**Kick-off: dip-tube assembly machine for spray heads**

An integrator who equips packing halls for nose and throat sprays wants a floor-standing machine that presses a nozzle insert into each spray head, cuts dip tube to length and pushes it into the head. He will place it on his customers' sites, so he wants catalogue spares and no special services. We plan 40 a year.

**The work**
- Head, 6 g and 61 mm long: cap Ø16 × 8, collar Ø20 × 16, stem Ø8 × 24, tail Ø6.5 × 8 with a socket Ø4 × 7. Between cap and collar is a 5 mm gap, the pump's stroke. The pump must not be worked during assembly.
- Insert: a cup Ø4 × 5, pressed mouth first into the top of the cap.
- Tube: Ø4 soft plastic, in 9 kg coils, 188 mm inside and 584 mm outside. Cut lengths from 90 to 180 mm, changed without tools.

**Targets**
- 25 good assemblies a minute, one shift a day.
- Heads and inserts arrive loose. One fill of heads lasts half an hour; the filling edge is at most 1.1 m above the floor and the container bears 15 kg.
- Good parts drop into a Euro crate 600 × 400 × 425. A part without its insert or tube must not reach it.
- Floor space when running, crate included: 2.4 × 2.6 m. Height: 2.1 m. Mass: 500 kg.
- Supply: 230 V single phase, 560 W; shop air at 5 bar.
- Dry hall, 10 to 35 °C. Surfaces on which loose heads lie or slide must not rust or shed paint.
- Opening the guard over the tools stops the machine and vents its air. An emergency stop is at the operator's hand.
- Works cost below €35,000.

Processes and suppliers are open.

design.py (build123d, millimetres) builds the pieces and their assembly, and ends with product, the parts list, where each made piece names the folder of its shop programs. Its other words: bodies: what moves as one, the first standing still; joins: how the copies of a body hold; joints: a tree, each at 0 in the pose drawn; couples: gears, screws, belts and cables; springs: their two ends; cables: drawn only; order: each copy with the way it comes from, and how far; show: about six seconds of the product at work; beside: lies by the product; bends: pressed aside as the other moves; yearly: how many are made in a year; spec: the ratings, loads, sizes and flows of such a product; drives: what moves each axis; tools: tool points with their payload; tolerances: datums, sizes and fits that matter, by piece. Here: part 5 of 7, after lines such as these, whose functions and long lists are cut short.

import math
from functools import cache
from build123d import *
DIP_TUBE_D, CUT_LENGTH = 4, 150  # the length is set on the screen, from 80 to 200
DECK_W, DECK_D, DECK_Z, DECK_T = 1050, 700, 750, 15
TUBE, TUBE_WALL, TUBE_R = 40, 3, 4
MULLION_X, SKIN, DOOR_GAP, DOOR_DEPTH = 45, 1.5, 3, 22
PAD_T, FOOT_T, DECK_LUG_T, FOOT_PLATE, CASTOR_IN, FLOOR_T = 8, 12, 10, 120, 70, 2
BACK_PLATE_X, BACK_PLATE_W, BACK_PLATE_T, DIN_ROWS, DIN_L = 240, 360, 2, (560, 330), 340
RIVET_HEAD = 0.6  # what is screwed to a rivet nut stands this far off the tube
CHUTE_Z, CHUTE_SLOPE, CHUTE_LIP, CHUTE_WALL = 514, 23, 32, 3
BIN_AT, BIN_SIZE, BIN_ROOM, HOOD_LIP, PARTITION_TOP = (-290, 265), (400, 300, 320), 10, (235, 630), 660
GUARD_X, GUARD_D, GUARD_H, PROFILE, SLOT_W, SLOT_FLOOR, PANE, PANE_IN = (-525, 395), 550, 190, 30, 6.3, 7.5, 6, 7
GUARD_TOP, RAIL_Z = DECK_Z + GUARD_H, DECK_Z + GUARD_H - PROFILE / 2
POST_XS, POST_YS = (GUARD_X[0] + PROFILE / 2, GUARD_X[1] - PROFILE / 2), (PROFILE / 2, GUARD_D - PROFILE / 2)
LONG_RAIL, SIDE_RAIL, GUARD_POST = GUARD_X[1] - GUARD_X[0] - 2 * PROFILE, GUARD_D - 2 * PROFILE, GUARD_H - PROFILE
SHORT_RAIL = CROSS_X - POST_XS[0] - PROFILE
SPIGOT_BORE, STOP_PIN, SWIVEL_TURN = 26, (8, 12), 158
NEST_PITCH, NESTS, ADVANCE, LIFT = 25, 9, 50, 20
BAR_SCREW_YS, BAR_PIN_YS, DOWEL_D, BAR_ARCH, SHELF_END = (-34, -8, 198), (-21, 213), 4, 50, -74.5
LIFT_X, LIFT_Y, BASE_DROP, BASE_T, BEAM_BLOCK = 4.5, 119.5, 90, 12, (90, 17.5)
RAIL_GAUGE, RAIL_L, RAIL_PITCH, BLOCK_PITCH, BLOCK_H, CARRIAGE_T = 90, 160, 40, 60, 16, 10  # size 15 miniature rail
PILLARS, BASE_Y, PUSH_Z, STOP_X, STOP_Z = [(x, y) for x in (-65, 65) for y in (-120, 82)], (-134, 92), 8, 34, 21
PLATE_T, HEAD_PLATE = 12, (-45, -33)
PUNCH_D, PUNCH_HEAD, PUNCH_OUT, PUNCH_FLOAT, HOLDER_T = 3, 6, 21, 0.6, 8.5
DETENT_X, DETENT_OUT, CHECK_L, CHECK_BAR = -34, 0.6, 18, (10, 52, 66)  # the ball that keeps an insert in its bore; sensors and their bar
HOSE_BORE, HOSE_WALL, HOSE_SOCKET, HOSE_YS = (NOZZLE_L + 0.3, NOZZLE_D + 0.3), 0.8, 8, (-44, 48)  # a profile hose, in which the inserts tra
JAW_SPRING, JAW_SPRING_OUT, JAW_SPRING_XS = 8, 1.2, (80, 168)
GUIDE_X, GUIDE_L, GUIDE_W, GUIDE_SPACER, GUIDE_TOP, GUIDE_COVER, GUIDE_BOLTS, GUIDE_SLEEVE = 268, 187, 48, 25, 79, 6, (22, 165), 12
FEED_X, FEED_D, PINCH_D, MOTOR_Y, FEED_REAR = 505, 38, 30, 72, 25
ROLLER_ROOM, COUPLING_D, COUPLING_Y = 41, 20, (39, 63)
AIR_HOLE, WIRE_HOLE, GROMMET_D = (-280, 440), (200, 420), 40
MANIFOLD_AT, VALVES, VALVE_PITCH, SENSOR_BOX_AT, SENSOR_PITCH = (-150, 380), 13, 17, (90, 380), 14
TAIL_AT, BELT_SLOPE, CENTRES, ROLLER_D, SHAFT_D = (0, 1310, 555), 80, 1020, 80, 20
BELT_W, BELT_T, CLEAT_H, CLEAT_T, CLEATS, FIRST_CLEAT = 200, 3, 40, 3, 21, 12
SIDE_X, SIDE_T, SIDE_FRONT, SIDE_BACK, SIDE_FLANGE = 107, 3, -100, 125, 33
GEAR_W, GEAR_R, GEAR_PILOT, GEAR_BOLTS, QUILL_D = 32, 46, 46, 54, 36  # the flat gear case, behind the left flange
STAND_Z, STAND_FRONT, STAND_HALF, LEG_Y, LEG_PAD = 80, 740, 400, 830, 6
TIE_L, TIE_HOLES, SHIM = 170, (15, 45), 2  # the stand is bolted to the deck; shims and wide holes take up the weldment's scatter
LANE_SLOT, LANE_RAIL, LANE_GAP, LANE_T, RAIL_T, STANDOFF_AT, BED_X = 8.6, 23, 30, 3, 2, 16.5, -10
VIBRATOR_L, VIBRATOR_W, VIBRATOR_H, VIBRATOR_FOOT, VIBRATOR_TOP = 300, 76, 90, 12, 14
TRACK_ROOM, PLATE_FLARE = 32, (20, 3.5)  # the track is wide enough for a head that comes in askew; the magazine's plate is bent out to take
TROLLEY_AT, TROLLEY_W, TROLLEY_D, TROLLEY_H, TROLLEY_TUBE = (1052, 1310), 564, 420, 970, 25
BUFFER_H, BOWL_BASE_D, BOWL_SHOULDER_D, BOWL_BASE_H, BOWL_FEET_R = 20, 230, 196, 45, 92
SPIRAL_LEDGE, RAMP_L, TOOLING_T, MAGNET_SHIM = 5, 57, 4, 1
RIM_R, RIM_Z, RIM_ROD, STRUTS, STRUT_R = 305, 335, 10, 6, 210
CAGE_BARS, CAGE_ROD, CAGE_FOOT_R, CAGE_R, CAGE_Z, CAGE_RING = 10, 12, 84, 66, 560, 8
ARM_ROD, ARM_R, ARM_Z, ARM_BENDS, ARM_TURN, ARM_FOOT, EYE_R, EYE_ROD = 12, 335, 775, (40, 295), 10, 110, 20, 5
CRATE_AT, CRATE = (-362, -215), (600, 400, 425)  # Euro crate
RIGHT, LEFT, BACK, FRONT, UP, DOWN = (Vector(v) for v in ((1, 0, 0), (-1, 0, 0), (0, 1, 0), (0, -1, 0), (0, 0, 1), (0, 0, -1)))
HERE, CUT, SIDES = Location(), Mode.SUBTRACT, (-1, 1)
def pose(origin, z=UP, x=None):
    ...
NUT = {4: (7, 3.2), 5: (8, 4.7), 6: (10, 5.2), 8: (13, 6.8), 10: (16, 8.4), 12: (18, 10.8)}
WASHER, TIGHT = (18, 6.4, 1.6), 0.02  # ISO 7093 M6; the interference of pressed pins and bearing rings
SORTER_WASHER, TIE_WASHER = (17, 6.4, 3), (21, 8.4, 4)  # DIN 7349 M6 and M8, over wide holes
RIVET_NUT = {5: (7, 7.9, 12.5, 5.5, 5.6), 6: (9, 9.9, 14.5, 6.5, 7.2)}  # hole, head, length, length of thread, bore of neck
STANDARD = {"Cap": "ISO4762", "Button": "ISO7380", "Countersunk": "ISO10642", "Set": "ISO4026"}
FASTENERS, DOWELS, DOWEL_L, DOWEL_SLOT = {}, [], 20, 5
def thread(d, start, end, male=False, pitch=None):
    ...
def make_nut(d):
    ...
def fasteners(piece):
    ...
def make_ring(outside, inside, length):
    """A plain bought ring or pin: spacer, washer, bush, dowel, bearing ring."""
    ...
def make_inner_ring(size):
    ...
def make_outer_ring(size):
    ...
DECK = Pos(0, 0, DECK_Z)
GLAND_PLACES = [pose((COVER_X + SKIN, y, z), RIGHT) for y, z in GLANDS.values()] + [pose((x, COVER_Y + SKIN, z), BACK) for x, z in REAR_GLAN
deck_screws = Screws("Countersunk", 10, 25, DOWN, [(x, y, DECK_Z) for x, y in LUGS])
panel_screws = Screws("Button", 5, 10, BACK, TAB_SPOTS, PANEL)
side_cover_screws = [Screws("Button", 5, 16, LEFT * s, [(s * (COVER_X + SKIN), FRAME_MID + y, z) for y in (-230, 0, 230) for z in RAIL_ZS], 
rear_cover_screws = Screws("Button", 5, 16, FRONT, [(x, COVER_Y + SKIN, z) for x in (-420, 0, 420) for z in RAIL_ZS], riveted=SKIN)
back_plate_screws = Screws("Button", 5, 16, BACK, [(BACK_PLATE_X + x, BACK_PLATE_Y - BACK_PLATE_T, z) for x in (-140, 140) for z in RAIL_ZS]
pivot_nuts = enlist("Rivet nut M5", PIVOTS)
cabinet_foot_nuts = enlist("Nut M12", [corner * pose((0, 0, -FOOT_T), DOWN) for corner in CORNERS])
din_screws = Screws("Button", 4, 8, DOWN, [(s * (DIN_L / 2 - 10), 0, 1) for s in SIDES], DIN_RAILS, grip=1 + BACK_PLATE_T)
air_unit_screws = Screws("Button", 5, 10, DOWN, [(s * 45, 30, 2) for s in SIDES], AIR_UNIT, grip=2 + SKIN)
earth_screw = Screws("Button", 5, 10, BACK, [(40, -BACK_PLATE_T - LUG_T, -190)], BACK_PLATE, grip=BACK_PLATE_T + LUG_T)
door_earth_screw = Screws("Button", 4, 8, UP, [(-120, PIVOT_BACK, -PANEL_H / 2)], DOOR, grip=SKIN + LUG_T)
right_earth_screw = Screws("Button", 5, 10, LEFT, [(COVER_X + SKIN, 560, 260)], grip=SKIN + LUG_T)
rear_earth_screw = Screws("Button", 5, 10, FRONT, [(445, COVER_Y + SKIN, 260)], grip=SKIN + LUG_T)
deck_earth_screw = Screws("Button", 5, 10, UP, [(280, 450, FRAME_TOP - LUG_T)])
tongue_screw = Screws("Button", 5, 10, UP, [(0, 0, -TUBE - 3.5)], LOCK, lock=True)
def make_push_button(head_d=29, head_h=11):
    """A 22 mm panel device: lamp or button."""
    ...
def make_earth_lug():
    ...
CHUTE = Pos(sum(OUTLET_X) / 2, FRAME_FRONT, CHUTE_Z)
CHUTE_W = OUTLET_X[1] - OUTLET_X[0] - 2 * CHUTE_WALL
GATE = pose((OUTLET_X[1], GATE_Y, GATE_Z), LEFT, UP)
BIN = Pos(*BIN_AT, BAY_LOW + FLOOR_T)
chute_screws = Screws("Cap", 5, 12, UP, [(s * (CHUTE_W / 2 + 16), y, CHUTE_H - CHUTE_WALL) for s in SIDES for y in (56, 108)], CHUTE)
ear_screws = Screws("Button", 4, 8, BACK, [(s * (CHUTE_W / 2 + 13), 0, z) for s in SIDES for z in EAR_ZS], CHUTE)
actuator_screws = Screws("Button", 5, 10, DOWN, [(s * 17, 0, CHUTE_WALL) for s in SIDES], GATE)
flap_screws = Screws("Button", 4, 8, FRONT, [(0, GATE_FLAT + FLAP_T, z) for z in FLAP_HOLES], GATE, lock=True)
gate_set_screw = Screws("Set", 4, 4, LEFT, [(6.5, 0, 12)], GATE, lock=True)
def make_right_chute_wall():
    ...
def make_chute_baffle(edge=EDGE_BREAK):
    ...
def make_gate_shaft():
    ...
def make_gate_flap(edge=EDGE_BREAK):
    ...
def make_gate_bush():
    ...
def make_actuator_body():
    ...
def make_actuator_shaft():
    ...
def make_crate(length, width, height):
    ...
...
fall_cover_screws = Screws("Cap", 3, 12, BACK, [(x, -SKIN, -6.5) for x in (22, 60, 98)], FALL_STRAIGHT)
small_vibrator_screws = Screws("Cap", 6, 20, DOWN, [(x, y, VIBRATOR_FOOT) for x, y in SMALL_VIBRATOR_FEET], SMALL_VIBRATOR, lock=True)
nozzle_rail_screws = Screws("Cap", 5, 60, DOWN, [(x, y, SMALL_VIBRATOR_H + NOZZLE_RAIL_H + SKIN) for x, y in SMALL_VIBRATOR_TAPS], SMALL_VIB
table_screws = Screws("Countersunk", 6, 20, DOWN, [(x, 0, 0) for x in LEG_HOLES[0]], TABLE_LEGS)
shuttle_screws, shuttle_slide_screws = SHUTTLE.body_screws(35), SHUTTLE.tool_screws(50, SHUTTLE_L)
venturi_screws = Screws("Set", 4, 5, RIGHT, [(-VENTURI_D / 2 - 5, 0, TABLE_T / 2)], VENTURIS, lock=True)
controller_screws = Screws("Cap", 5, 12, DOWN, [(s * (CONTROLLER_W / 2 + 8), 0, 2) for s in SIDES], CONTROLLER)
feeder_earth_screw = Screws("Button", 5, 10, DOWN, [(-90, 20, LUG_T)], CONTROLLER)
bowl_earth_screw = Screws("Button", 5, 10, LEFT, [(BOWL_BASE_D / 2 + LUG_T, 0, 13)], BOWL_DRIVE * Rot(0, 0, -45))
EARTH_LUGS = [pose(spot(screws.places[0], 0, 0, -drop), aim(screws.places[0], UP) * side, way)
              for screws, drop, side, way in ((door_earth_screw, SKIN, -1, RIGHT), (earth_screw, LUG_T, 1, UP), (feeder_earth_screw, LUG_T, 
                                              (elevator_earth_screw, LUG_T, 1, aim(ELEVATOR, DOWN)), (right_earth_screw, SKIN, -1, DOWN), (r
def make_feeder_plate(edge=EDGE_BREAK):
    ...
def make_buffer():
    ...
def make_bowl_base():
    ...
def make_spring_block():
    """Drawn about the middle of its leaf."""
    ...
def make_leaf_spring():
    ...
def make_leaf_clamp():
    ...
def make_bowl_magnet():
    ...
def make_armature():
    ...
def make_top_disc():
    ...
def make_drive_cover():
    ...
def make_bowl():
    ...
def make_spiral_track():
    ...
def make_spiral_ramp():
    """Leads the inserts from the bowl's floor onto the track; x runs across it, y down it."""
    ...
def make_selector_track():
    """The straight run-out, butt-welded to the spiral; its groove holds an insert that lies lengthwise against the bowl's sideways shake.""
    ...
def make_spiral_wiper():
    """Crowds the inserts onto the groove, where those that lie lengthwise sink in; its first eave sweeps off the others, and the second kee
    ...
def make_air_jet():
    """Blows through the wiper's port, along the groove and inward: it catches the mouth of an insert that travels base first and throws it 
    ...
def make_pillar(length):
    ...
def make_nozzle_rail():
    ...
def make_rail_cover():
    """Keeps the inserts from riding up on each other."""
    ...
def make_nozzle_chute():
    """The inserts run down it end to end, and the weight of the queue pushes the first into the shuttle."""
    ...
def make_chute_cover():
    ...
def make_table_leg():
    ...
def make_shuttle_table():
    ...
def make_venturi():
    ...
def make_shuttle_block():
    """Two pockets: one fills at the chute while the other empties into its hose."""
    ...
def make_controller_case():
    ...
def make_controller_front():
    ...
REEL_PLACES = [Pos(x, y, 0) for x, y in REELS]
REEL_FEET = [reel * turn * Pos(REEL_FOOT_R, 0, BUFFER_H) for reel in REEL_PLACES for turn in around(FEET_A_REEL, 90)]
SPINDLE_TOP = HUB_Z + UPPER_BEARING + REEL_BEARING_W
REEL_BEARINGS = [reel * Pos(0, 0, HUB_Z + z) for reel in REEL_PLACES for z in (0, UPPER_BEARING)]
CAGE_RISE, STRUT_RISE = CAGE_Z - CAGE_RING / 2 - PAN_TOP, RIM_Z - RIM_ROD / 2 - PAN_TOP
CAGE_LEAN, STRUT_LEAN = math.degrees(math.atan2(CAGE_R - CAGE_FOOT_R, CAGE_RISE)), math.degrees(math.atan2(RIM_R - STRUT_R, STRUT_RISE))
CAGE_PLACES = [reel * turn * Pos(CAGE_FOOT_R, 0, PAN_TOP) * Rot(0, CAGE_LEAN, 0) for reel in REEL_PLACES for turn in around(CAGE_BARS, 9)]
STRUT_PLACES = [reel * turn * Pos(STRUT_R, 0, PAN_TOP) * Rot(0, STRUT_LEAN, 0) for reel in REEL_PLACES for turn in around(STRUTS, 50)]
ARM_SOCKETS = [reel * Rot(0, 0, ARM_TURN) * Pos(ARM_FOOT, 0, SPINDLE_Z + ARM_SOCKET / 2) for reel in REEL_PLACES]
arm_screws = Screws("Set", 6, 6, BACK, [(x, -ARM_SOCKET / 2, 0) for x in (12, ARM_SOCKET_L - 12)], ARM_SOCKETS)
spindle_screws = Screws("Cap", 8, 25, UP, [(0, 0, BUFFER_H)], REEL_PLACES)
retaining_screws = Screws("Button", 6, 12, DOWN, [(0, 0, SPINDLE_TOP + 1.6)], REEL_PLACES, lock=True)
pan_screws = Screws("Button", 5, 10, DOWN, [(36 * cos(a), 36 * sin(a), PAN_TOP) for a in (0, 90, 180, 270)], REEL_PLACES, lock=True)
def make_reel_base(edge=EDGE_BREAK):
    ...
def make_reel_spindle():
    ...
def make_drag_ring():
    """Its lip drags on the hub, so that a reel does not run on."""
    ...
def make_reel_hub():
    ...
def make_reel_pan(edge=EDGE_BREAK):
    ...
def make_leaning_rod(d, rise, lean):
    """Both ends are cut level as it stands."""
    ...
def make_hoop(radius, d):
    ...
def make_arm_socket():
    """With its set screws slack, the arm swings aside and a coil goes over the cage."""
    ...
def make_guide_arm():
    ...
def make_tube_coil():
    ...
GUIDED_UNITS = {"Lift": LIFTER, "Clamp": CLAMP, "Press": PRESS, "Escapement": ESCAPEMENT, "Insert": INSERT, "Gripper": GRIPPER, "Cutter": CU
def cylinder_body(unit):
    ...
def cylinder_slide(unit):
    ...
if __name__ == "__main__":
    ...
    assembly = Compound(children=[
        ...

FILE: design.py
        CHUTE * make_right_chute_wall(),  # Right chute wall-1
        CHUTE * make_chute_baffle(),  # Chute baffle-1
        GATE * make_gate_shaft(),  # Gate shaft-1
        GATE * make_gate_flap(),  # Gate flap-1
        GATE * pose((0, 0, CHUTE_W + CHUTE_WALL), DOWN) * make_gate_bush(),  # Gate bush-1
        GATE * make_actuator_body(),  # Gate actuator-1
        GATE * make_actuator_shaft(),  # Gate actuator shaft-1
        BIN * make_crate(*BIN_SIZE),  # Reject bin-1
        Pos(*CRATE_AT, 0) * make_crate(*CRATE),  # Crate-1

        DECK * make_deck(),  # Deck-1
        *[place * make_grommet() for place in GROMMETS],  # Grommet
        *[place * make_guard_post() for place in GUARD_CORNERS],  # Guard post
        *[place * make_corner_cube() for place in CUBES],  # Corner cube
        *[place * make_guard_long_rail() for place in LONG_RAILS],  # Guard long rail
        *[place * make_guard_cross_rail() for place in CROSS_RAILS],  # Guard cross rail
        SHORT_RAIL_AT * make_guard_short_rail(),  # Guard short rail-1
        *[Pos(x, POST_YS[0], DECK_Z) * Rot(0, 0, -90) * make_slot_strip(GUARD_POST) for x in POST_XS],  # Post strip
        LONG_RAILS[0] * make_slot_strip(LONG_RAIL),  # Long strip-1
        *[place * Rot(0, 0, turn) * make_slot_strip(SIDE_RAIL) for place, turn in zip(CROSS_RAILS, (90, -90))],  # Cross strip
        SHORT_RAIL_AT * make_slot_strip(SHORT_RAIL),  # Short strip-1
        *[place * make_slot_nut() for place in SLOT_NUTS],  # Slot nut
        *[place * make_long_pane() for place in LONG_PANES],  # Long pane
        SIDE_PANES[0] * make_left_pane(),  # Left pane-1
        SIDE_PANES[1] * make_right_pane(),  # Right pane-1
        TOP_PANE * make_top_pane(),  # Top pane-1
        Pos(0, 0, GUARD_TOP) * make_lane_pane(),  # Lane pane-1
        LID * make_lid(),  # Lid-1
        *[place * make_hinge_fixed_leaf() for place in HINGES],  # Hinge fixed leaf
        *[place * make_hinge_lid_leaf() for place in HINGES],  # Hinge lid leaf
        LID_SWITCH * make_lid_switch(),  # Lid switch-1
        LID_SWITCH * make_coded_magnet(),  # Coded magnet-1

        POST * make_post_flange(),  # Post flange-1
        POST * make_screen_post(),  # Screen post-1
        SWIVEL * make_swivel_collar(),  # Swivel collar-1
        SWIVEL * make_swivel_spigot(),  # Swivel spigot-1
        SWIVEL_STOP * make_ring(STOP_PIN[0], 0, STOP_PIN[1]),  # Swivel stop-1
        BOX_BOTTOM * make_box_bottom(),  # Box bottom-1
        BOX * Pos(0, 0, BOX_WALL) * make_grommet(BOX_HOLE, BOX_WALL),  # Box grommet-1
        BOX_TOP * make_box_top(),  # Box top-1
        *[place * make_box_side() for place in BOX_SIDES],  # Box side
        *[place * make_box_corner() for place in BOX_CORNERS],  # Box corner
        BOX_FACE * make_box_face(),  # Box face-1
        BOX_BACK * make_box_back(),  # Box back-1
        *[place * make_handle() for place in HANDLES],  # Handle
        SCREEN_AT * make_touch_screen(),  # Touch screen-1
        SCREEN_AT * make_screen_glass(),  # Screen glass-1
        BUTTONS[0] * make_push_button(),  # Start button-1
        BUTTONS[1] * make_push_button(),  # Reset button-1
        BUTTONS[2] * make_push_button(),  # Halt button-1
        BUTTONS[3] * make_stop_button(),  # Emergency stop-1
        LIGHT * make_light_stalk(),  # Light stalk-1
        LIGHT * make_light_lens(),  # Light lens-1

        STATION * make_head_nest_bar(),  # Head nest bar-1
        STATION * make_stem_nest_bar(),  # Stem nest bar-1
        STATION * make_tail_shelf(),  # Tail shelf-1
        STATION * make_check_bar(),  # Check bar-1
        *[place * make_check_sensor() for place in CHECK_SENSORS],  # Check sensor
        FENCE * make_drop_fence(),  # Drop fence-1
        *[place * make_ring(DOWEL_D, 0, DOWEL_L) for place in DOWELS],  # Dowel
        STATION * make_collar_beam(),  # Collar beam-1
        STATION * make_stem_beam(),  # Stem beam-1
        STATION * make_beam_block(),  # Beam block-1
        TRANSFER * make_transfer_base(),  # Transfer base-1
        *[TRANSFER * Pos(x, y, 0) * make_ring(20, 8.4, BASE_DROP - DECK_T) for x, y in PILLARS],  # Base spacer
        *[place * make_linear_rail() for place in LINEAR_RAILS],  # Linear rail
        *[place * make_rail_block() for place in RAIL_BLOCKS],  # Rail block
        TRANSFER * make_carriage(),  # Carriage-1
        TRANSFER * make_carriage_lug(),  # Carriage lug-1
        TRANSFER * make_advance_bracket(),  # Advance bracket-1
        PUSHER * make_pusher_body(),  # Advance cylinder-1
        PUSHER * make_pusher_rod(),  # Advance rod-1
        PUSHER * Pos(0, 0, 6) * make_ring(12, 6.4, SLEEVE_L),  # Rod sleeve-1
        TRANSFER * make_stop_block(),  # Stop block-1
        *[place * make_stop_screw() for place in STOP_SCREWS],  # Stop screw
        cylinder_body(LIFTER),  # Lift cylinder-1
        cylinder_slide(LIFTER),  # Lift slide-1
        STATION * make_head_plate(),  # Head plate-1
        cylinder_body(CLAMP),  # Clamp cylinder-1
        cylinder_slide(CLAMP),  # Clamp slide-1
        CLAMP.at * make_clamp_pad(),  # Clamp pad-1
        RISER * make_press_riser(),  # Press riser-1
        cylinder_body(PRESS),  # Press cylinder-1
        cylinder_slide(PRESS),  # Press slide-1
        PRESS.at * make_punch_holder(),  # Punch holder-1
        *[place * make_punch() for place in PUNCHES],  # Punch
        STATION * make_nozzle_guide(),  # Nozzle guide-1
        STATION * make_nozzle_cover(),  # Nozzle cover-1
        *[place * make_detent() for place in DETENTS],  # Insert detent
        ESCAPE_POST * make_escapement_post(),  # Escapement post-1
        cylinder_body(ESCAPEMENT),  # Escapement cylinder-1
        cylinder_slide(ESCAPEMENT),  # Escapement slide-1
        STATION * make_escapement_block(),  # Escapement block-1
        cylinder_body(INSERT),  # Insert cylinder-1
        cylinder_slide(INSERT),  # Insert slide-1
        CARRIER * make_jaw_carrier(),  # Jaw carrier-1
        CARRIER * make_lower_jaw(),  # Lower jaw-1
        cylinder_body(GRIPPER),  # Gripper cylinder-1
        cylinder_slide(GRIPPER),  # Gripper slide-1
        OPEN_JAW * make_upper_jaw(),  # Upper jaw-1
        *[place * make_ring(JAW_SPRING, 0, JAW_SPRING) for place in JAW_SPRINGS],  # Jaw buffer
        CUT_POST * make_cutter_post(),  # Cutter post-1
        *[place * make_ring(8, 4.2, PLATE_T) for place in DIE_BUSHES],  # Die bush
        cylinder_body(CUTTER),  # Cutter cylinder-1
        cylinder_slide(CUTTER),  # Cutter slide-1
        CUT_POST * make_blade_holder(),  # Blade holder-1
        BLADE * make_blade(),  # Blade-1
        *[GUIDE * Pos(x, 0, 0) * make_ring(20, 6.4, GUIDE_SPACER) for x in GUIDE_BOLTS],  # Guide spacer
        GUIDE_BEAM * make_guide_beam(),  # Guide beam-1
        GUIDE_BEAM * make_slot_strip(GUIDE_L),  # Guide strip-1
        GUIDE * make_tube_guide(),  # Tube guide-1
        GUIDE * make_guide_cover(),  # Guide cover-1
        *[GUIDE * Pos(x, 0, GUIDE_LOW) * make_ring(GUIDE_SLEEVE, 6.4, GUIDE_HIGH - GUIDE_LOW) for x in GUIDE_BOLTS],  # Guide sleeve
        *[GUIDE * Pos(x, 0, GUIDE_HIGH) * make_ring(*WASHER) for x in GUIDE_BOLTS],  # Guide washer
        FEED * make_motor_plate(),  # Motor plate-1
        FEED * make_pinch_plate(),  # Pinch plate-1
        FEED * make_roller_housing(),  # Roller housing-1
        MOTOR * make_stepper_body(),  # Feed motor-1
        MOTOR * make_stepper_shaft(),  # Feed motor shaft-1
        FEED_ROLLER * make_feed_roller(),  # Feed roller-1
        FEED_AXLE * make_feed_coupling(),  # Feed coupling-1
        *[place * make_inner_ring("608") for place in FEED_BEARINGS],  # Feed bearing inner
        *[place * make_outer_ring("608") for place in FEED_BEARINGS],  # Feed bearing outer
        cylinder_body(PINCH),  # Pinch cylinder-1
        cylinder_slide(PINCH),  # Pinch slide-1
        FEED * make_pinch_fork(),  # Pinch fork-1
        PINCH_AXLE * Pos(0, 0, -22.5) * make_ring(8, 0, 45),  # Pinch pin-1
        PINCH_AXLE * Pos(0, 0, 0.2 - FORK_IN) * make_ring(PINCH_D, 8.05, 2 * FORK_IN - 0.4),  # Pinch roller-1
        EYELET * make_eyelet_rod(),  # Eyelet rod-1
        EYELET * make_eyelet_block(),  # Eyelet block-1
        INLET * make_inlet_rod(),  # Inlet rod-1
        INLET * make_inlet_block(),  # Inlet block-1
        *[place * make_guide_pipe() for place in PIPES],  # Guide pipe
        INLET * make_inlet_mouth(),  # Inlet mouth-1
        MANIFOLD * make_valve_manifold(),  # Valve manifold-1
        SENSOR_BOX * make_sensor_box(),  # Sensor box-1
        SIDE_DUCT * make_duct(SIDE_DUCT_L),  # Side duct-1
        REAR_DUCT * make_duct(REAR_DUCT_L),  # Rear duct-1

        ELEVATOR * make_left_elevator_side(),  # Left elevator side-1
        ELEVATOR * make_right_elevator_side(),  # Right elevator side-1
        ELEVATOR * make_belt_bed(),  # Belt bed-1
        ELEVATOR * make_run_cover(),  # Run cover-1
        ELEVATOR * make_boot(),  # Boot-1
        *[place * make_carriage_bolt() for place in TAKE_UP_BOLTS],  # Carriage bolt
        *[place * make_take_up_lug() for place in TAKE_UP_LUGS],  # Take-up lug
        *[place * make_bearing_housing() for place in BEARING_UNITS],  # Bearing housing
        *[place * make_bearing_insert() for place in BEARING_UNITS],  # Bearing insert
        *[place * make_belt_roller() for place in AXLES],  # Belt roller
        AXLES[0] * make_tail_shaft(),  # Tail shaft-1
        AXLES[1] * make_head_shaft(),  # Head shaft-1
        AXLES[1] * make_key(),  # Key-1
        ELEVATOR * make_cleated_belt(),  # Cleated belt-1
        *[place * make_cable_clip() for place in CABLE_CLIPS],  # Cable clip
        GEARBOX * make_gear_motor(),  # Gear motor-1
        GEARBOX * make_gear_output(),  # Gear output-1

        GEARBOX * Pos(0, 0, GEAR_W) * make_ring(30, 6.4, 2),  # Shaft washer-1
        HOPPER * make_hopper_floor(),  # Hopper floor-1
        HOPPER * make_left_hopper_side(),  # Left hopper side-1
        HOPPER * make_right_hopper_side(),  # Right hopper side-1
        *[place * make_hopper_back() for place in HOPPER_BACKS],  # Hopper back
        HOPPER_WALL * make_hopper_wing(),  # Hopper wing-1
        *[place * make_stand_rail() for place in STAND_RAILS],  # Stand rail
        *[place * make_stand_cross() for place in STAND_CROSSES],  # Stand cross
        *[place * Pos(0, 0, STAND_Z - FOOT_T) * make_foot_pad() for place in STAND_FEET],  # Foot pad
        *[place * make_hopper_leg() for place in HOPPER_LEGS],  # Hopper leg
        *[place * make_leg_pad() for place in LEG_PADS],  # Leg pad
        *[place * make_elevator_post() for place in ELEVATOR_POSTS],  # Elevator post
        *[place * make_sorter_post() for place in SORTER_POSTS],  # Sorter post
        OUTRIGGER * make_outrigger(),  # Outrigger-1
        *[place * make_tube_plug() for place in TUBE_PLUGS],  # Tube plug
        *[place * make_vibrator_post() for place in VIBRATOR_POSTS],  # Vibrator post
        *[place * make_stand_tie() for place in TIES],  # Stand tie
        *[place * Pos(0, 0, -TIE_WASHER[2]) * make_ring(*TIE_WASHER) for place in tie_screws.places],  # Tie washer
        VIBRATOR_BEAM * make_vibrator_beam(),  # Vibrator beam-1
        VIBRATOR_SEAT * make_vibrator_seat(),  # Vibrator seat-1
        *[VIBRATOR_SEAT * Pos(x, y, 0) * make_ring(*WASHER[:2], SHIM) for x, y in VIBRATOR_FEET],  # Lane shim
        *[place * Pos(0, 0, -TUBE_WALL - SHIM) * make_ring(*WASHER[:2], SHIM) for place in sorter_screws.places],  # Lane shim
        *[place * Pos(0, 0, -TUBE_WALL - SHIM - SIDE_T - SORTER_WASHER[2]) * make_ring(*SORTER_WASHER) for place in sorter_screws.places],  # Sorter washer
        VIBRATOR * make_vibrator_base(VIBRATOR_SIZE, VIBRATOR_FEET),  # Track vibrator-1
        VIBRATOR * make_vibrator_top(VIBRATOR_SIZE, VIBRATOR_TAPS),  # Track vibrator top-1
        *[place * make_sorter_rail(0) for place in SORTER_RAIL_PLACES[0]],  # Sorter rail
        *[place * make_sorter_rail(1) for place in SORTER_RAIL_PLACES[1]],  # Long sorter rail
        *[place * make_knee_cover() for place in SORTER_LANES],  # Knee cover
        SORTER * make_sorter_rib(),  # Sorter rib-1
        SORTER * make_sorter_divider(),  # Sorter divider-1
        BRIDGE * make_sorter_bridge(),  # Sorter bridge-1
        SORTER * make_belt_ramp(),  # Belt ramp-1
        BELT_RAMP * make_ramp_lip(),  # Ramp lip-1
        SORTER * make_sorter_front(),  # Sorter front-1
        SORTER * make_sorter_back(),  # Sorter back-1
        SORTER * make_sorter_end(),  # Sorter end-1
        SORTER * make_sorter_cover(),  # Sorter cover-1
        *[place * make_trough_strip(0) for place in TROUGH_STRIPS[0]],  # Trough strip
        *[place * make_trough_strip(1) for place in TROUGH_STRIPS[1]],  # Long trough strip
        SHAKER * make_sorter_shaker(),  # Sorter shaker-1
        *[place * make_sorter_jet() for place in SORTER_JETS],  # Sorter jet
        SORTER * make_return_baffle(),  # Return baffle-1
        RETURN * make_return_slide(),  # Return slide-1
        RETURN * make_return_liner(),  # Return liner-1
        HOPPER_WALL * make_return_shield(),  # Return shield-1
        TRACK * make_track_plate(),  # Track plate-1
        TRACK * make_track_rail(0, -1),  # Track rail 1 lower-1
        TRACK * make_track_rail(0, 1),  # Track rail 1 upper-1
        TRACK * make_track_rail(1, -1),  # Track rail 2 lower-1
        TRACK * make_track_rail(1, 1),  # Track rail 2 upper-1
        STAY * make_magazine_stay(),  # Magazine stay-1
        MAGAZINE * make_magazine_plate(),  # Magazine plate-1
        MAGAZINE * make_magazine_rail(0, -1),  # Magazine rail 1 lower-1
        MAGAZINE * make_magazine_rail(0, 1),  # Magazine rail 1 upper-1
        MAGAZINE * make_magazine_rail(1, -1),  # Magazine rail 2 lower-1
        MAGAZINE * make_magazine_rail(1, 1),  # Magazine rail 2 upper-1
        MAGAZINE * make_magazine_bed(0),  # Magazine bed 1-1
        MAGAZINE * make_magazine_bed(1),  # Magazine bed 2-1
        TRACK * make_track_bed(0),  # Track bed 1-1
        TRACK * make_track_bed(1),  # Track bed 2-1
        *[place * Pos(0, 0, -LANE_GAP) * make_ring(8, 4.2, LANE_GAP) for place in MAGAZINE_UPPER],  # Lane spacer
        *[place * Pos(0, 0, -TRACK_ROOM) * make_ring(8, 4.2, TRACK_ROOM) for place in TRACK_UPPER],  # Track spacer
        *[place * Pos(0, 0, -LANE_GAP) * make_ring(8, 4.2, LANE_GAP + BED_X) for place in MAGAZINE_LOWER],  # Inner spacer
        *[place * Pos(0, 0, -TRACK_ROOM) * make_ring(8, 4.2, TRACK_ROOM + BED_X) for place in TRACK_LOWER],  # Inner track spacer
        *[place * Pos(0, 0, BED_X + RAIL_T) * make_ring(8, 4.2, -BED_X - RAIL_T) for place in MAGAZINE_LOWER + TRACK_LOWER],  # Outer spacer
        *[place * make_lane_sensor() for place in LANE_SENSORS],  # Lane sensor
        *[place * Pos(0, 0, SENSOR_SEAT) * make_nut(12) for place in LANE_SENSORS],  # Weld nut
        *[place * make_spray_head() for place in HEADS["Gold"]],  # Gold spray head
        *[place * make_spray_head() for place in HEADS["Blue"]],  # Blue spray head
        *[place * make_spray_head() for place in HEADS["Pink"]],  # Pink spray head
        *[place * make_spray_head() for place in HEADS["White"]],  # White spray head

        *[place * make_trolley_post() for place in TROLLEY_POSTS],  # Trolley post
        *[place * make_trolley_foot() for place in TROLLEY_POSTS],  # Trolley foot
        *[place * make_post_cap() for place in TROLLEY_POSTS],  # Post cap
        *[place * make_earth_lug() for place in EARTH_LUGS],  # Earth lug
        *[place * make_trolley_rail(TROLLEY_W) for place in TROLLEY_LONG],  # Trolley long rail
        *[place * make_trolley_rail(TROLLEY_D) for place in TROLLEY_SHORT],  # Trolley short rail
        TRAYS[0] * make_top_tray(),  # Top tray-1
        *[place * make_tray() for place in TRAYS[1:]],  # Tray
        *[place * make_tray_mat() for place in TRAYS[1:]],  # Tray mat
        FEEDER * make_feeder_plate(),  # Feeder plate-1
        *[place * make_buffer() for place in BUFFERS + REEL_FEET],  # Rubber buffer
        BOWL_DRIVE * make_bowl_base(),  # Bowl base-1
        *[place * make_spring_block() for place in SPRING_BLOCKS],  # Spring block
        *[place * make_leaf_spring() for place in LEAVES],  # Leaf spring
        *[place * make_leaf_clamp() for place in LEAF_ENDS],  # Leaf clamp
        *[BOWL_DRIVE * Pos(s * 36, 0, BOWL_BASE_H) * make_ring(14, 6.4, MAGNET_SHIM) for s in SIDES],  # Magnet shim
        BOWL_DRIVE * make_bowl_magnet(),  # Bowl magnet-1
        DISC * make_armature(),  # Bowl armature-1
        DISC * make_top_disc(),  # Top disc-1
        BOWL_DRIVE * make_drive_cover(),  # Drive cover-1
        BOWL * make_bowl(),  # Bowl-1
        BOWL * Pos(0, 0, SPIRAL_Z) * Rot(0, 0, 180) * make_spiral_track(),  # Spiral track-1
        BOWL * Pos(0, 0, SKIN) * make_spiral_ramp(),  # Spiral ramp-1
        WIPER * make_selector_track(),  # Selector track-1
        WIPER * make_spiral_wiper(),  # Spiral wiper-1
        AIR_JET * make_air_jet(),  # Air jet-1
        BOWL * Pos(0, 0, SKIN) * make_ring(50, 10.5, 3),  # Bowl washer-1
        *[place * make_pillar(VIBRATOR_PILLAR_L) for place in VIBRATOR_PILLARS],  # Vibrator pillar
        SMALL_VIBRATOR * make_vibrator_base(SMALL_VIBRATOR_SIZE, SMALL_VIBRATOR_FEET),  # Nozzle vibrator-1
        SMALL_VIBRATOR * make_vibrator_top(SMALL_VIBRATOR_SIZE, SMALL_VIBRATOR_TAPS),  # Nozzle vibrator top-1
        NOZZLE_RAIL * make_nozzle_rail(),  # Nozzle rail-1
        NOZZLE_RAIL * make_rail_cover(),  # Rail cover-1
        SHUTTLE_TABLE * make_nozzle_chute(),  # Nozzle chute-1
        SHUTTLE_TABLE * make_chute_cover(),  # Chute cover-1
        *[place * make_table_leg() for place in TABLE_LEGS],  # Table leg
        SHUTTLE_TABLE * make_shuttle_table(),  # Shuttle table-1
        cylinder_body(SHUTTLE),  # Shuttle cylinder-1
        cylinder_slide(SHUTTLE),  # Shuttle slide-1
        *[place * make_venturi() for place in VENTURIS],  # Venturi
        SHUTTLE_TABLE * make_shuttle_block(),  # Shuttle block-1
        CONTROLLER * make_controller_case(),  # Bowl controller-1
        CONTROLLER * make_controller_front(),  # Bowl controller front-1

        *[place * make_reel_base() for place in REEL_PLACES],  # Reel base
        *[place * make_reel_spindle() for place in REEL_PLACES],  # Reel spindle
        *[place * make_drag_ring() for place in REEL_PLACES],  # Drag ring
        *[place * make_inner_ring("6202") for place in REEL_BEARINGS],  # Reel bearing inner
        *[place * make_outer_ring("6202") for place in REEL_BEARINGS],  # Reel bearing outer
        *[place * Pos(0, 0, SPINDLE_TOP) * make_ring(*WASHER) for place in REEL_PLACES],  # Reel washer
        *[place * make_reel_hub() for place in REEL_PLACES],  # Reel hub
        *[place * make_reel_pan() for place in REEL_PLACES],  # Reel pan
        *[place * make_leaning_rod(CAGE_ROD, CAGE_RISE, CAGE_LEAN) for place in CAGE_PLACES],  # Cage bar
        *[place * Pos(0, 0, CAGE_Z) * make_hoop(CAGE_R, CAGE_RING) for place in REEL_PLACES],  # Cage ring
        *[place * make_leaning_rod(RIM_ROD, STRUT_RISE, STRUT_LEAN) for place in STRUT_PLACES],  # Rim strut
        *[place * Pos(0, 0, RIM_Z) * make_hoop(RIM_R, RIM_ROD) for place in REEL_PLACES],  # Reel rim
        *[place * make_arm_socket() for place in ARM_SOCKETS],  # Arm socket
        *[place * Rot(0, 0, ARM_TURN) * make_guide_arm() for place in REEL_PLACES],  # Guide arm
        *[place * Pos(0, 0, ARM_Z) * make_hoop(EYE_R, EYE_ROD) for place in REEL_PLACES],  # Arm eye
        *[place * make_tube_coil() for place in REEL_PLACES],  # Tube coil

        *fasteners("Button screw M4x8"),  # Button screw M4x8
        *fasteners("Button screw M4x8, thread lock"),  # Button screw M4x8, thread lock
        *fasteners("Button screw M4x12"),  # Button screw M4x12
        *fasteners("Button screw M4x40, thread lock"),  # Button screw M4x40, thread lock
        *fasteners("Button screw M4x45, thread lock"),  # Button screw M4x45, thread lock
        *fasteners("Button screw M5x10"),  # Button screw M5x10
        *fasteners("Button screw M5x10, thread lock"),  # Button screw M5x10, thread lock
        *fasteners("Button screw M5x12"),  # Button screw M5x12
        *fasteners("Button screw M5x16"),  # Button screw M5x16
        *fasteners("Button screw M5x16, thread lock"),  # Button screw M5x16, thread lock
        *fasteners("Button screw M6x10"),  # Button screw M6x10
        *fasteners("Button screw M6x12"),  # Button screw M6x12
        *fasteners("Button screw M6x12, thread lock"),  # Button screw M6x12, thread lock
        *fasteners("Button screw M6x16"),  # Button screw M6x16
        *fasteners("Button screw M6x16, thread lock"),  # Button screw M6x16, thread lock
        *fasteners("Button screw M6x20"),  # Button screw M6x20
        *fasteners("Button screw M6x20, thread lock"),  # Button screw M6x20, thread lock
        *fasteners("Button screw M6x35"),  # Button screw M6x35
        *fasteners("Button screw M10x25"),  # Button screw M10x25
        *fasteners("Cap screw M3x12"),  # Cap screw M3x12
        *fasteners("Cap screw M4x12, thread lock"),  # Cap screw M4x12, thread lock
        *fasteners("Cap screw M4x16, thread lock"),  # Cap screw M4x16, thread lock
        *fasteners("Cap screw M4x20"),  # Cap screw M4x20
        *fasteners("Cap screw M4x20, thread lock"),  # Cap screw M4x20, thread lock
        *fasteners("Cap screw M4x35"),  # Cap screw M4x35
        *fasteners("Cap screw M4x40"),  # Cap screw M4x40
        *fasteners("Cap screw M4x50, thread lock"),  # Cap screw M4x50, thread lock
        *fasteners("Cap screw M5x12"),  # Cap screw M5x12
        *fasteners("Cap screw M5x12, thread lock"),  # Cap screw M5x12, thread lock
        *fasteners("Cap screw M5x16"),  # Cap screw M5x16
        *fasteners("Cap screw M5x20"),  # Cap screw M5x20
        *fasteners("Cap screw M5x20, thread lock"),  # Cap screw M5x20, thread lock
        *fasteners("Cap screw M5x25"),  # Cap screw M5x25
        *fasteners("Cap screw M5x35, thread lock"),  # Cap screw M5x35, thread lock
        *fasteners("Cap screw M5x50"),  # Cap screw M5x50
        *fasteners("Cap screw M5x60, thread lock"),  # Cap screw M5x60, thread lock
        *fasteners("Cap screw M5x65, thread lock"),  # Cap screw M5x65, thread lock
        *fasteners("Cap screw M6x16, thread lock"),  # Cap screw M6x16, thread lock
        *fasteners("Cap screw M6x20, thread lock"),  # Cap screw M6x20, thread lock
        *fasteners("Cap screw M6x25"),  # Cap screw M6x25
        *fasteners("Cap screw M6x50, thread lock"),  # Cap screw M6x50, thread lock
        *fasteners("Cap screw M6x55, thread lock"),  # Cap screw M6x55, thread lock
        *fasteners("Cap screw M6x100"),  # Cap screw M6x100
        *fasteners("Cap screw M6x110"),  # Cap screw M6x110
        *fasteners("Cap screw M8x20"),  # Cap screw M8x20
        *fasteners("Cap screw M8x25"),  # Cap screw M8x25
        *fasteners("Cap screw M8x100"),  # Cap screw M8x100
        *fasteners("Cap screw M10x20, thread lock"),  # Cap screw M10x20, thread lock
        *fasteners("Countersunk screw M6x20"),  # Countersunk screw M6x20
        *fasteners("Countersunk screw M6x20, thread lock"),  # Countersunk screw M6x20, thread lock
        *fasteners("Countersunk screw M6x25, thread lock"),  # Countersunk screw M6x25, thread lock
        *fasteners("Countersunk screw M6x30"),  # Countersunk screw M6x30
        *fasteners("Countersunk screw M6x30, thread lock"),  # Countersunk screw M6x30, thread lock
        *fasteners("Countersunk screw M10x25"),  # Countersunk screw M10x25
        *fasteners("Nut M4"),  # Nut M4
        *fasteners("Nut M5"),  # Nut M5
        *fasteners("Nut M6"),  # Nut M6
        *fasteners("Nut M8"),  # Nut M8
        *fasteners("Nut M10"),  # Nut M10
        *fasteners("Nut M12"),  # Nut M12
        *fasteners("Rivet nut M5"),  # Rivet nut M5
        *fasteners("Rivet nut M6"),  # Rivet nut M6
        *fasteners("Set screw M4x4, thread lock"),  # Set screw M4x4, thread lock
        *fasteners("Set screw M4x5, thread lock"),  # Set screw M4x5, thread lock
        *fasteners("Set screw M4x8"),  # Set screw M4x8
        *fasteners("Set screw M5x8"),  # Set screw M5x8
        *fasteners("Set screw M6x5, thread lock"),  # Set screw M6x5, thread lock
        *fasteners("Set screw M6x6"),  # Set screw M6x6
        *fasteners("Set screw M8x20"),  # Set screw M8x20
        *fasteners("Set screw M8x20, thread lock"),  # Set screw M8x20, thread lock
        *fasteners("Set screw M8x50"),  # Set screw M8x50
    ])

# ---------------------------------------------------------------- pieces
S235, DC01, STAINLESS, ALU, EXTRUDED, TOOL_STEEL = "mild steel S235", "steel DC01", "stainless steel 304", "aluminium 6061-T6", "aluminium 6063-T6", "tool steel O1"
GREY_PAINT, WHITE_PAINT, BLUE_PAINT = "#d6d7d3 paint", "#f2f2f4 paint", "#2f6fd0 paint"
BLACK, WHITE, GREY, BLUE, GREEN, RED = "black plastic", "#f4f4f6 plastic", "#b9bac0 plastic", "#5b8fd9 plastic", "#1f8a66 plastic", "#d8262e plastic"


def made(material, finish, names):
    return {name: {"folder": name.lower().replace(" ", "_").replace("-", "_"), "material": material, "finish": finish} for name in names.split(", ")}


def bought(what, material, finish, grams, *threads, **more):
    return {"bought": what, "material": material, "finish": finish, "grams": grams, **({"threads": list(threads)} if threads else {}), **more}


def panel_thread(length=14):
    return thread(22, (0, 0, 0), (0, 0, -length), male=True, pitch=1)


def guided_pieces(name, unit):
    what = f"guided air cylinder {unit.bore} x {unit.stroke} with two flow controls and two reed switches 24 V"
    grams = unit.wide * unit.thick * unit.long * 0.0024
    finish = "black anodised aluminium" if unit is INSERT else "aluminium"
    rear = [thread(unit.body_m, hole, Vector(hole) + UP * 12) for hole in unit.rear_holes]
    front = [thread(unit.plate_m, (s * unit.pitch / 2, 0, unit.reach), (s * unit.pitch / 2, 0, unit.gap)) for s in SIDES]
    return {f"{name} cylinder": bought(what, "aluminium", finish, round(grams, -1), *rear), f"{name} slide": bought(what, "steel", "steel", round(0.65 * grams, -1), *front)}


def vibrator_pieces(name, size, taps, watts, grams, finish):
    length, width, height = size
    what = f"electromagnetic linear vibrator {length} long, 230 V {watts} W"
    holes = [thread(5, (x, y, height), (x, y, height - VIBRATOR_TOP)) for x, y in taps]
    return {name: bought(what, "steel", finish, grams), f"{name} top": bought(what, "aluminium", finish, round(length * (width - 6) * VIBRATOR_TOP * 0.0027, -1), *holes)}


def unit_pieces(what, parts):
    return {name: bought(what, *words) for name, words in parts.items()}


PIECES = {
    **made(S235, GREY_PAINT, "Foot plate, Frame post, Front rail, Rear rail, Side rail, Mullion, Deck lug, Panel tab"),
    **made(S235, GREY_PAINT, "Stand rail, Stand cross, Foot pad, Hopper leg, Leg pad, Elevator post, Sorter post, Outrigger, Vibrator post, Vibrator beam, Vibrator seat, Stand tie"),
    **made(DC01, GREY_PAINT, "Cabinet floor, Partition, Bin shelf, Bin hood, Outlet panel, Door, Left cover, Right cover, Rear cover"),
    **made(STAINLESS, "stainless steel", "Chute floor, Left chute wall, Right chute wall, Chute baffle"),
    **made("galvanised steel DX51D", "zinc steel", "Back plate"),
    **made(S235, WHITE_PAINT, "Post flange, Screen post, Swivel collar"),
    **made(ALU, WHITE_PAINT, "Swivel spigot, Handle"),
    **made(S235, "nickel", "Deck, Lower jaw, Nozzle guide, Punch holder, Head nest bar, Stem nest bar, Collar beam, Stem beam, Tail shelf"),
    **made(S235, "blackened steel", "Feed roller, Spring block, Leaf clamp, Reel spindle"),
    **made(S235, BLUE_PAINT, "Bowl base"),
    **made("spring steel", "blackened steel", "Leaf spring"),
    **made("PET", "clear", "Drop fence"),
    **made("PET", GREEN, "Return liner"),
    **made(TOOL_STEEL, "steel", "Blade"),
    **made(EXTRUDED, "aluminium", "Guard post, Guard long rail, Guard cross rail, Guard short rail, Guide beam, Box bottom, Box top, Box side, Box corner"),
    **made("aluminium 5052-H32", "aluminium", "Box face, Box back, Track plate"),
    **made(ALU, "aluminium", "Beam block, Transfer base, Carriage, Carriage lug, Advance bracket, Stop block, Feeder plate, Top disc, Reel hub, Belt roller"),
    **made(ALU, "aluminium", "Table leg, Nozzle chute, Roller housing, Nozzle rail, Shuttle table, Eyelet block, Inlet block, Upper jaw, Magazine stay, Check bar"),
    **made(ALU, "black anodised aluminium", "Head plate, Press riser, Escapement post, Jaw carrier, Cutter post, Blade holder, Motor plate, Pinch plate, Pinch fork, Vibrator pillar"),
    **made("PC", "clear", "Long pane, Left pane, Right pane, Top pane, Lane pane, Lid, Guide cover"),
    **made("acetal (POM)", WHITE, "Clamp pad, Escapement block, Tube guide, Inlet mouth, Shuttle block"),
    **made(STAINLESS, "stainless steel", "Gate shaft, Gate flap, Nozzle cover, Eyelet rod, Inlet rod, Guide pipe, Left elevator side, Right elevator side, Belt bed, Run cover, Boot, Take-up lug, Tail shaft, Head shaft"),
    **made(STAINLESS, "stainless steel", "Hopper floor, Left hopper side, Right hopper side, Hopper back, Hopper wing, Sorter front, Sorter back, Sorter end, Sorter cover, Return slide, Return baffle, Trough strip, Long trough strip"),
    **made(STAINLESS, "stainless steel", "Sorter rail, Long sorter rail, Knee cover, Sorter rib, Sorter divider, Sorter bridge, Belt ramp, Return shield"),
    **made(STAINLESS, "stainless steel", "Track bed 1, Track bed 2, Track rail 1 lower, Track rail 1 upper, Track rail 2 lower, Track rail 2 upper"),
    **made(STAINLESS, "stainless steel", "Magazine plate, Magazine bed 1, Magazine bed 2, Magazine rail 1 lower, Magazine rail 1 upper, Magazine rail 2 lower, Magazine rail 2 upper"),
    **made(STAINLESS, "stainless steel", "Trolley post, Trolley long rail, Trolley short rail, Top tray, Tray, Drive cover, Bowl, Spiral track, Spiral ramp, Selector track, Spiral wiper, Rail cover, Chute cover, Reel pan, Reel base, Arm socket"),
    **made(STAINLESS, "chrome", "Cage bar, Cage ring, Rim strut, Reel rim, Guide arm"),
    **made("rubber", "#1f8a66 rubber", "Ramp lip, Tray mat"),

    "Levelling foot": bought("levelling foot 60, M12 x 100", "steel", "zinc steel", 250, thread(12, (0, 0, 28), (0, 0, 120), male=True)),
    "Castor": bought("swivel castor 63 with M12 stem, 150 kg", "steel", "zinc steel", 450, thread(12, (0, 0, 0), (0, 0, 15), male=True)),
    "Pivot screw": bought("shoulder screw 6 x 5, M5 x 12, with locking patch", "steel", "blackened steel", 5, thread(5, (0, 0, 0), (0, 0, -12), male=True)),
    "Door washer": bought("spacer washer 6.4 x 12 x 2.4", "PA6", WHITE, 0.3),
    **unit_pieces("cabinet cam lock with key, 40 long", {"Lock body": ("zinc", "chrome", 110, panel_thread()), "Lock plug": ("zinc", "chrome", 35, thread(5, (0, 0, -TUBE - 3.3), (0, 0, 8.7 - TUBE)))}),
    "Lock tongue": bought("tongue for cabinet cam lock, 70 long", "steel", "zinc steel", 35),
    "Supply lamp": bought("22 mm LED pilot lamp 230 V 1 W", "PC", "#3fe08a plastic", 20, panel_thread()),
    "Start button": bought("22 mm push button, green, 24 V", "PC", "#27b56a plastic", 30, panel_thread()),
    "Reset button": bought("22 mm push button, yellow, 24 V", "PC", "#e8c822 plastic", 30, panel_thread()),
    "Halt button": bought("22 mm push button, red, 24 V", "PC", RED, 30, panel_thread()),
    "Emergency stop": bought("22 mm latching emergency stop, two break contacts, 24 V", "PC", RED, 55, panel_thread()),
    "Panel nut": bought("lock nut M22 x 1 for panel devices", "PA6", BLACK, 2, thread(22, (0, 0, 0), (0, 0, -5), pitch=1)),
    "Gland": bought("cable gland 22 with strain relief, for 4 to 10", "PA6", BLACK, 12, panel_thread(10)),  # those for air tubes have a seal with two holes
    **unit_pieces("two-pole circuit breaker C10 230 V in a panel frame with spring clip", {"Breaker case": ("PA6", BLACK, 200), "Breaker face": ("PA6", "#c8d2f0 plastic", 20)}),
    "Air unit": bought("filter regulator G1/4 with gauge and 24 V dump valve, 10 bar", "aluminium", "aluminium", 520),
    "Mains plug": bought("earthed mains plug CEE 7/7, 230 V 16 A", "PVC", BLACK, 45),
    "Earth lug": bought("earth ring terminal 5.3, toothed, for 2.5 mm2", "copper", "zinc steel", 1),
    "DIN rail": bought(f"top-hat rail EN 60715 35 x 7.5, {DIN_L} long", "steel", "zinc steel", 125),
    "Power supply": bought("power supply 230 V to 24 V 5 A 120 W, with rail clip", "aluminium", "aluminium", 600),
    "PLC": bought("PLC 24 V, 40 inputs, 24 transistor outputs 0.5 A, pulse output, with rail clip", "PC-ABS", GREY, 650),
    "Safety relay": bought("two-channel safety relay 24 V with rail clip", "PA6", "#e8c822 plastic", 200),
    "Stepper driver": bought("closed-loop stepper driver 24 V 3 A with rail clip", "aluminium", BLACK, 280),
    "Contactor": bought("contactor 9 A with 24 V coil and rail clip", "PA6", GREY, 480),
    "Speed controller": bought("motor speed controller 230 V 120 W with rail clip", "PC-ABS", GREY, 400),
    "Track controller": bought("vibrator controller 230 V 1 A with rail clip", "PC-ABS", GREY, 380),
    "Terminal row": bought("terminal block, 20 ways 2.5 mm2, 500 V 24 A, with earth terminals, fuses and rail clip", "PA6", GREY, 200),
    "Gate bush": bought("flanged plain bush 12 x 14 x 7", "acetal (POM)", GREY, 1),
    **unit_pieces("vane air actuator size 20, 45 degrees, with flow controls", {"Gate actuator": ("aluminium", "aluminium", 200, *[thread(5, (s * 17, 0, 0), (s * 17, 0, -10)) for s in SIDES]),
                                                                               "Gate actuator shaft": ("steel", "steel", 10)}),
    "Reject bin": bought("Euro box 400 x 300 x 320", "PP", RED, 1300),
    "Crate": bought("Euro box 600 x 400 x 425", "PP", GREEN, 2900),
    "Grommet": bought(f"cable grommet for a {GROMMET_D} hole", "rubber", "black rubber", 6),
    "Box grommet": bought(f"cable grommet for a {BOX_HOLE} hole", "rubber", "black rubber", 2),
    "Corner cube": bought("three-way cube connector for 30 x 30 profile", "aluminium", BLACK, 35),
    **{f"{name} strip": bought(f"slot cover strip for 6 mm slots, cut to {length - 1:g}", "PP", BLACK, round(length * 0.01, 1))
       for name, length in (("Post", GUARD_POST), ("Long", LONG_RAIL), ("Cross", SIDE_RAIL), ("Short", SHORT_RAIL), ("Guide", GUIDE_L))},
    "Slot nut": bought("slot nut M5 for 6 mm slots", "steel", "zinc steel", 4, thread(5, (0, 0, PROFILE / 2 - 0.5), (0, 0, PROFILE / 2 - 6))),
    **unit_pieces("torque hinge 50, 4 N m", {"Hinge fixed leaf": ("zinc", "aluminium", 50), "Hinge lid leaf": ("zinc", "aluminium", 65)}),
    "Lid switch": bought("coded magnetic safety switch, two channels, 24 V", "PA6", RED, 40),
    "Coded magnet": bought("coded magnet for safety switch", "PA6", RED, 15, *[thread(5, (-24, s * 14, PROFILE / 2), (-24, s * 14, PROFILE / 2 - 9)) for s in SIDES]),
    **unit_pieces("7-inch touch screen 24 V 8 W with spring clip", {"Touch screen": ("PC-ABS", "#4a4a55 plastic", 520), "Screen glass": ("glass", "#bfe3f2 plastic", 40)}),
    **unit_pieces("folding three-colour LED signal light 24 V 3 W", {"Light stalk": ("ABS", WHITE, 190), "Light lens": ("PC", "#8ff0b8 plastic", 70)}),
    "Dowel": {"bought": f"ISO2338 {DOWEL_D}x{DOWEL_L}"},
    "Pinch pin": {"bought": "ISO2338 8x45"},
    "Swivel stop": {"bought": f"ISO2338 {STOP_PIN[0]}x{STOP_PIN[1]}"},
    "Base spacer": bought(f"spacer 8.4 x 20 x {BASE_DROP - DECK_T}", "aluminium", "aluminium", 52),
    "Rod sleeve": bought(f"spacer 6.4 x 12 x {SLEEVE_L}", "steel", "zinc steel", 19),
    "Guide spacer": bought(f"spacer 6.4 x 20 x {GUIDE_SPACER}", "aluminium", "aluminium", 19),
    "Guide sleeve": bought(f"spacer 6.4 x {GUIDE_SLEEVE} x {GUIDE_HIGH - GUIDE_LOW}", "steel", "zinc steel", 19),

    **unit_pieces(f"miniature profile rail guide size 15, {RAIL_L} long, with two blocks", {
        "Linear rail": ("steel", "steel", 170), "Rail block": ("steel", "steel", 60, *[thread(3, (x, y, BLOCK_H), (x, y, BLOCK_H - 4.5)) for x, y in BLOCK_HOLES])}),
    **unit_pieces(f"compact air cylinder 25 x {ADVANCE} with two flow controls and two reed switches 24 V", {
        "Advance cylinder": ("aluminium", "aluminium", 290, *[thread(5, (x, y, 0), (x, y, -12)) for x, y in PUSHER_HOLES]), "Advance rod": ("steel", "steel", 60, thread(6, (0, 0, 6), (0, 0, -6)))}),
    "Stop screw": bought("stop screw M8 x 45 with urethane tip", "steel", "blackened steel", 15, thread(8, (0, 0, 6), (0, 0, 45), male=True)),
    **{name: piece for unit in GUIDED_UNITS.items() for name, piece in guided_pieces(*unit).items()},
    "Punch": bought(f"hardened ejector pin {PUNCH_D} with head {PUNCH_HEAD} x 3, cut to {HOLDER_T + PUNCH_OUT:g}", "steel", "steel", 2.1),
    "Die bush": bought("hardened drill bush DIN 179 4.2 x 8 x 12", "steel", "steel", 3.4),
    "Jaw buffer": bought(f"rubber spring {JAW_SPRING} x {JAW_SPRING}, 70 Shore A", "rubber", "black rubber", 0.5),
    "Insert detent": bought("ball plunger M4 x 12, 3 N, with locking patch", "steel", "blackened steel", 1, thread(4, (0, 0, 0.8), (0, 0, 12.8), male=True)),
    "Check sensor": bought("M4 diffuse optical sensor with locking patch, 24 V", "stainless steel", "stainless steel", 2, thread(4, (0, 0, 0), (0, 0, CHECK_L - 3), male=True)),
    "Feed coupling": bought(f"flexible jaw coupling {COUPLING_D} x {COUPLING_Y[1] - COUPLING_Y[0]} with clamp hubs, bores 8, 5 N m", "aluminium", "aluminium", 17),
    **unit_pieces("NEMA 23 closed-loop stepper motor with encoder, 76 long, 24 V 3 A, 1.9 N m", {"Feed motor": ("steel", "blackened steel", 1150), "Feed motor shaft": ("steel", "steel", 19)}),
    "Feed bearing inner": {"bought": "BEARING 608"}, "Feed bearing outer": {"bought": "BEARING 608"},
    "Reel bearing inner": {"bought": "BEARING 6202"}, "Reel bearing outer": {"bought": "BEARING 6202"},
    "Pinch roller": bought(f"polyurethane roller {PINCH_D} x 34 with plain bearing, bore 8", "TPU", "#c9a227 plastic", 30),
    "Valve manifold": bought(f"valve terminal with {VALVES} solenoid valves, 5/2 and one 5/3 with vented centre, 24 V 1 W each, 7 bar", "aluminium", "aluminium", 1600),
    "Sensor box": bought(f"sensor distribution box with {2 * VALVES} M8 sockets, 24 V", "PA6", BLACK, 260),
    "Side duct": bought(f"self-adhesive slotted wiring duct {DUCT_W} x {DUCT_H} with cover, {SIDE_DUCT_L} long", "PVC", BLUE, 130),
    "Rear duct": bought(f"self-adhesive slotted wiring duct {DUCT_W} x {DUCT_H} with cover, {REAR_DUCT_L} long", "PVC", BLUE, 90),
    **unit_pieces("flange bearing unit UCFL204, sealed", {"Bearing housing": ("cast iron", "#3d6b8f paint", 400), "Bearing insert": ("steel", "steel", 70, thread(6, (0, 14.1, 29), (0, SHAFT_D / 2, 29)))}),
    "Cable clip": bought("self-adhesive cable clip for 8 mm cable", "PA6", BLACK, 3),
    "Carriage bolt": bought("cup head square neck bolt ISO 8678 M10 x 30, stainless", "stainless steel", "stainless steel", 28, thread(10, (0, 0, 4), (0, 0, 30), male=True)),
    "Lane shim": bought(f"peelable shim ring {WASHER[1]} x {WASHER[0]} x {SHIM}, in layers of 0.1", "stainless steel", "stainless steel", 3.5),
    "Tie washer": bought("thick washer DIN 7349 M8", "steel", "zinc steel", 9.1),
    "Sorter washer": bought("thick washer DIN 7349 M6", "steel", "zinc steel", 4.6),
    "Sorter shaker": bought("pneumatic ball vibrator size 8 with throttle, silencer and 6 mm push-in end", "aluminium", "aluminium", 130),  # keeps the heads sliding
    "Sorter jet": bought("flat-fan air nozzle M8, slanted 30 degrees, with throttle and 4 mm push-in end", "brass", "nickel", 10, thread(8, (0, 0, 0), (0, 0, -14), male=True)),
    "Shaft washer": bought("large washer 6.4 x 30 x 2", "steel", "zinc steel", 10),
    "Key": bought(f"parallel key DIN 6885 A 6 x 6 x {KEY_L}", "steel", "steel", 9),
    "Cleated belt": bought(f"cleated conveyor belt, PVC, {BELT_W} wide, {CLEATS} hollow wedge cleats {CLEAT_H} high, closed with a hinge lacing", "PVC", "#14523f plastic", 3400),
    **unit_pieces("flat worm and spur gear motor 120:1 with hollow shaft 20 in two ball bearings, 230 V 90 W, 2800 rpm, thermal cut-out", {
        "Gear motor": ("aluminium", "#3a3a40 paint", 2500, *[thread(6, (u, v, 0), (u, v, 16)) for u, v in GEAR_HOLES]), "Gear output": ("steel", "steel", 170)}),
    **vibrator_pieces("Track vibrator", VIBRATOR_SIZE, VIBRATOR_TAPS, 100, 11000, "#26262b paint"),
    **vibrator_pieces("Nozzle vibrator", SMALL_VIBRATOR_SIZE, SMALL_VIBRATOR_TAPS, 15, 1100, BLUE_PAINT),
    **{f"{name} spacer": bought(f"spacer 4.2 x 8 x {length}", "aluminium", "aluminium", length / 10) for name, length in (("Lane", LANE_GAP), ("Inner", LANE_GAP + BED_X), ("Track", TRACK_ROOM),
                                                                                                                          ("Inner track", TRACK_ROOM + BED_X), ("Outer", -BED_X - RAIL_T))},
    "Air jet": bought("screw-in air nozzle M5 with throttle and 4 mm push-in end", "brass", "nickel", 12, thread(5, (0, 0, 0), (0, 0, -5), male=True)),
    "Weld nut": bought("hexagon weld nut M12 x 1", STAINLESS, "stainless steel", 15, thread(12, (0, 0, 0), (0, 0, NUT[12][1]), pitch=1)),
    "Lane sensor": bought("M12 diffuse optical sensor with lock nut, 24 V", "brass", "nickel", 25, thread(12, (0, 0, 0), (0, 0, 42), male=True, pitch=1)),
    **{f"{colour} spray head": bought("spray head 18/410", "PP", finish, 6, prop=True) for colour, finish in (("Gold", "gold"), ("Blue", "#6fa8e8 plastic"), ("Pink", "#d81b8c plastic"), ("White", WHITE))},
    "Tube plug": bought(f"ribbed rubber plug for {TUBE} x {TUBE} x {TUBE_WALL} tube", "rubber", "black rubber", 12),
    "Trolley foot": bought(f"plug-in rubber foot for {TROLLEY_TUBE} tube", "rubber", "#77777c rubber", 22),
    "Post cap": bought(f"plug-in rubber cap for {TROLLEY_TUBE} tube", "rubber", "#77777c rubber", 4),
    "Rubber buffer": bought("rubber buffer 30 x 20, M6 stud and M6 socket", "rubber", "black rubber", 30, thread(6, (0, 0, 0), (0, 0, 10), male=True), thread(6, (0, 0, -BUFFER_H), (0, 0, 7 - BUFFER_H))),
    **unit_pieces("vibrator electromagnet with armature, 230 V 60 W", {"Bowl magnet": ("steel", "blackened steel", 1100), "Bowl armature": ("steel", "blackened steel", 160)}),
    "Venturi": bought(f"in-line air conveyor nozzle for {HOSE_BORE[0]:g} x {HOSE_BORE[1]:g} profile hose, spigot {VENTURI_D}", "aluminium", "aluminium", 16),
    "Magnet shim": bought(f"peelable shim ring 6.4 x 14 x {MAGNET_SHIM}, in layers of 0.1", "brass", "brass", 1),  # sets the magnet's gap
    "Bowl washer": bought("large washer 10.5 x 50 x 3", "stainless steel", "stainless steel", 44),
    **{f"{name} washer": bought("large washer ISO 7093 M6", "steel", "zinc steel", 2.8) for name in ("Reel", "Guide")},
    **unit_pieces("two-channel vibrator controller 230 V 1.5 A with fuse", {"Bowl controller": ("aluminium", WHITE_PAINT, 600), "Bowl controller front": ("ABS", BLACK, 60)}),
    "Arm eye": bought(f"welded round ring {EYE_ROD} x {2 * EYE_R - EYE_ROD}, polished", STAINLESS, "chrome", 19),
    "Drag ring": bought("V-ring for a 30 shaft", "rubber", "black rubber", 4),
    "Tube coil": bought(f"coil of {DIP_TUBE_D} mm dip tube", "LDPE", WHITE, 9000, prop=True),  # its turns are drawn as one ring
    **{piece: {"bought": f"{STANDARD.get(piece.split()[0], 'ISO4032')} {piece.split(',')[0].split()[-1]}"} for piece in FASTENERS},
    **{f"Rivet nut M{d}": bought(f"blind rivet nut M{d}, reduced head, sheet 0.5-3, steel", "steel", "zinc steel", d ** 3 / 64, thread(d, (0, 0, RIVET_HEAD - length + threaded), (0, 0, RIVET_HEAD - length)))
       for d, (_, _, length, threaded, _) in RIVET_NUT.items()},
}


# ---------------------------------------------------------------- bodies, joins and joints
def one(names):
    return [f"{name}-1" for name in names.split(", ")]


def nth(name, *numbers):
    return [f"{name}-{n}" for n in numbers]


def every(name, count, first=1):
    return nth(name, *range(first, first + count))


def screwed(*patterns):
    return [name for screws in patterns for name in screws.names + screws.nuts]


def joined(how, *pairs):
    """Each pair: the copies on one side, and those that all of them are joined to."""
    return [[a, b, how] for these, those in pairs for a in these for b in those]


def each(how, these, those):
    return [[a, b, how] for a, b in zip(these, those, strict=True)]


def roller_body(n):
    return nth("Belt roller", n) + every("Bearing insert", len(BEARING_UNITS))[2 * n - 2:2 * n] + grub_screws.names[2 * n - 2:2 * n] + roller_screws.names[2 * n - 2:2 * n]


def cage_bars(n):
    return every("Cage bar", CAGE_BARS, CAGE_BARS * (n - 1) + 1)


def rim_struts(n):
    return every("Rim strut", STRUTS, STRUTS * (n - 1) + 1)


def reel_body(n):
    return ([f"{name}-{n}" for name in ("Reel hub", "Reel pan", "Cage ring", "Reel rim", "Tube coil")] + cage_bars(n) + rim_struts(n)
            + nth("Reel bearing outer", 2 * n - 1, 2 * n) + pan_screws.names[4 * n - 4:4 * n])


LANE_RAILS = [f"rail {lane} {side}-1" for lane in (1, 2) for side in ("lower", "upper")]
TRACK_RAILS, MAGAZINE_RAILS = ([f"{name} {rail}" for rail in LANE_RAILS] for name in ("Track", "Magazine"))
SORTER_RAILS = every("Sorter rail", 2) + every("Long sorter rail", 2)
DECK_PINS = bar_pins.names + insert_pins.names + upright_pins.names
MAGAZINE_SPACERS = [every(name, len(MAGAZINE_LOWER)) for name in ("Lane spacer", "Inner spacer", "Outer spacer")]
TRACK_SPACERS = [every("Track spacer", len(TRACK_UPPER)), every("Inner track spacer", len(TRACK_LOWER)), every("Outer spacer", len(TRACK_LOWER), len(MAGAZINE_LOWER) + 1)]
BOX_BUTTONS, BOX_NUTS = one("Start button, Reset button, Halt button, Emergency stop"), every("Panel nut", 4, len(GLAND_PLACES) + 3)
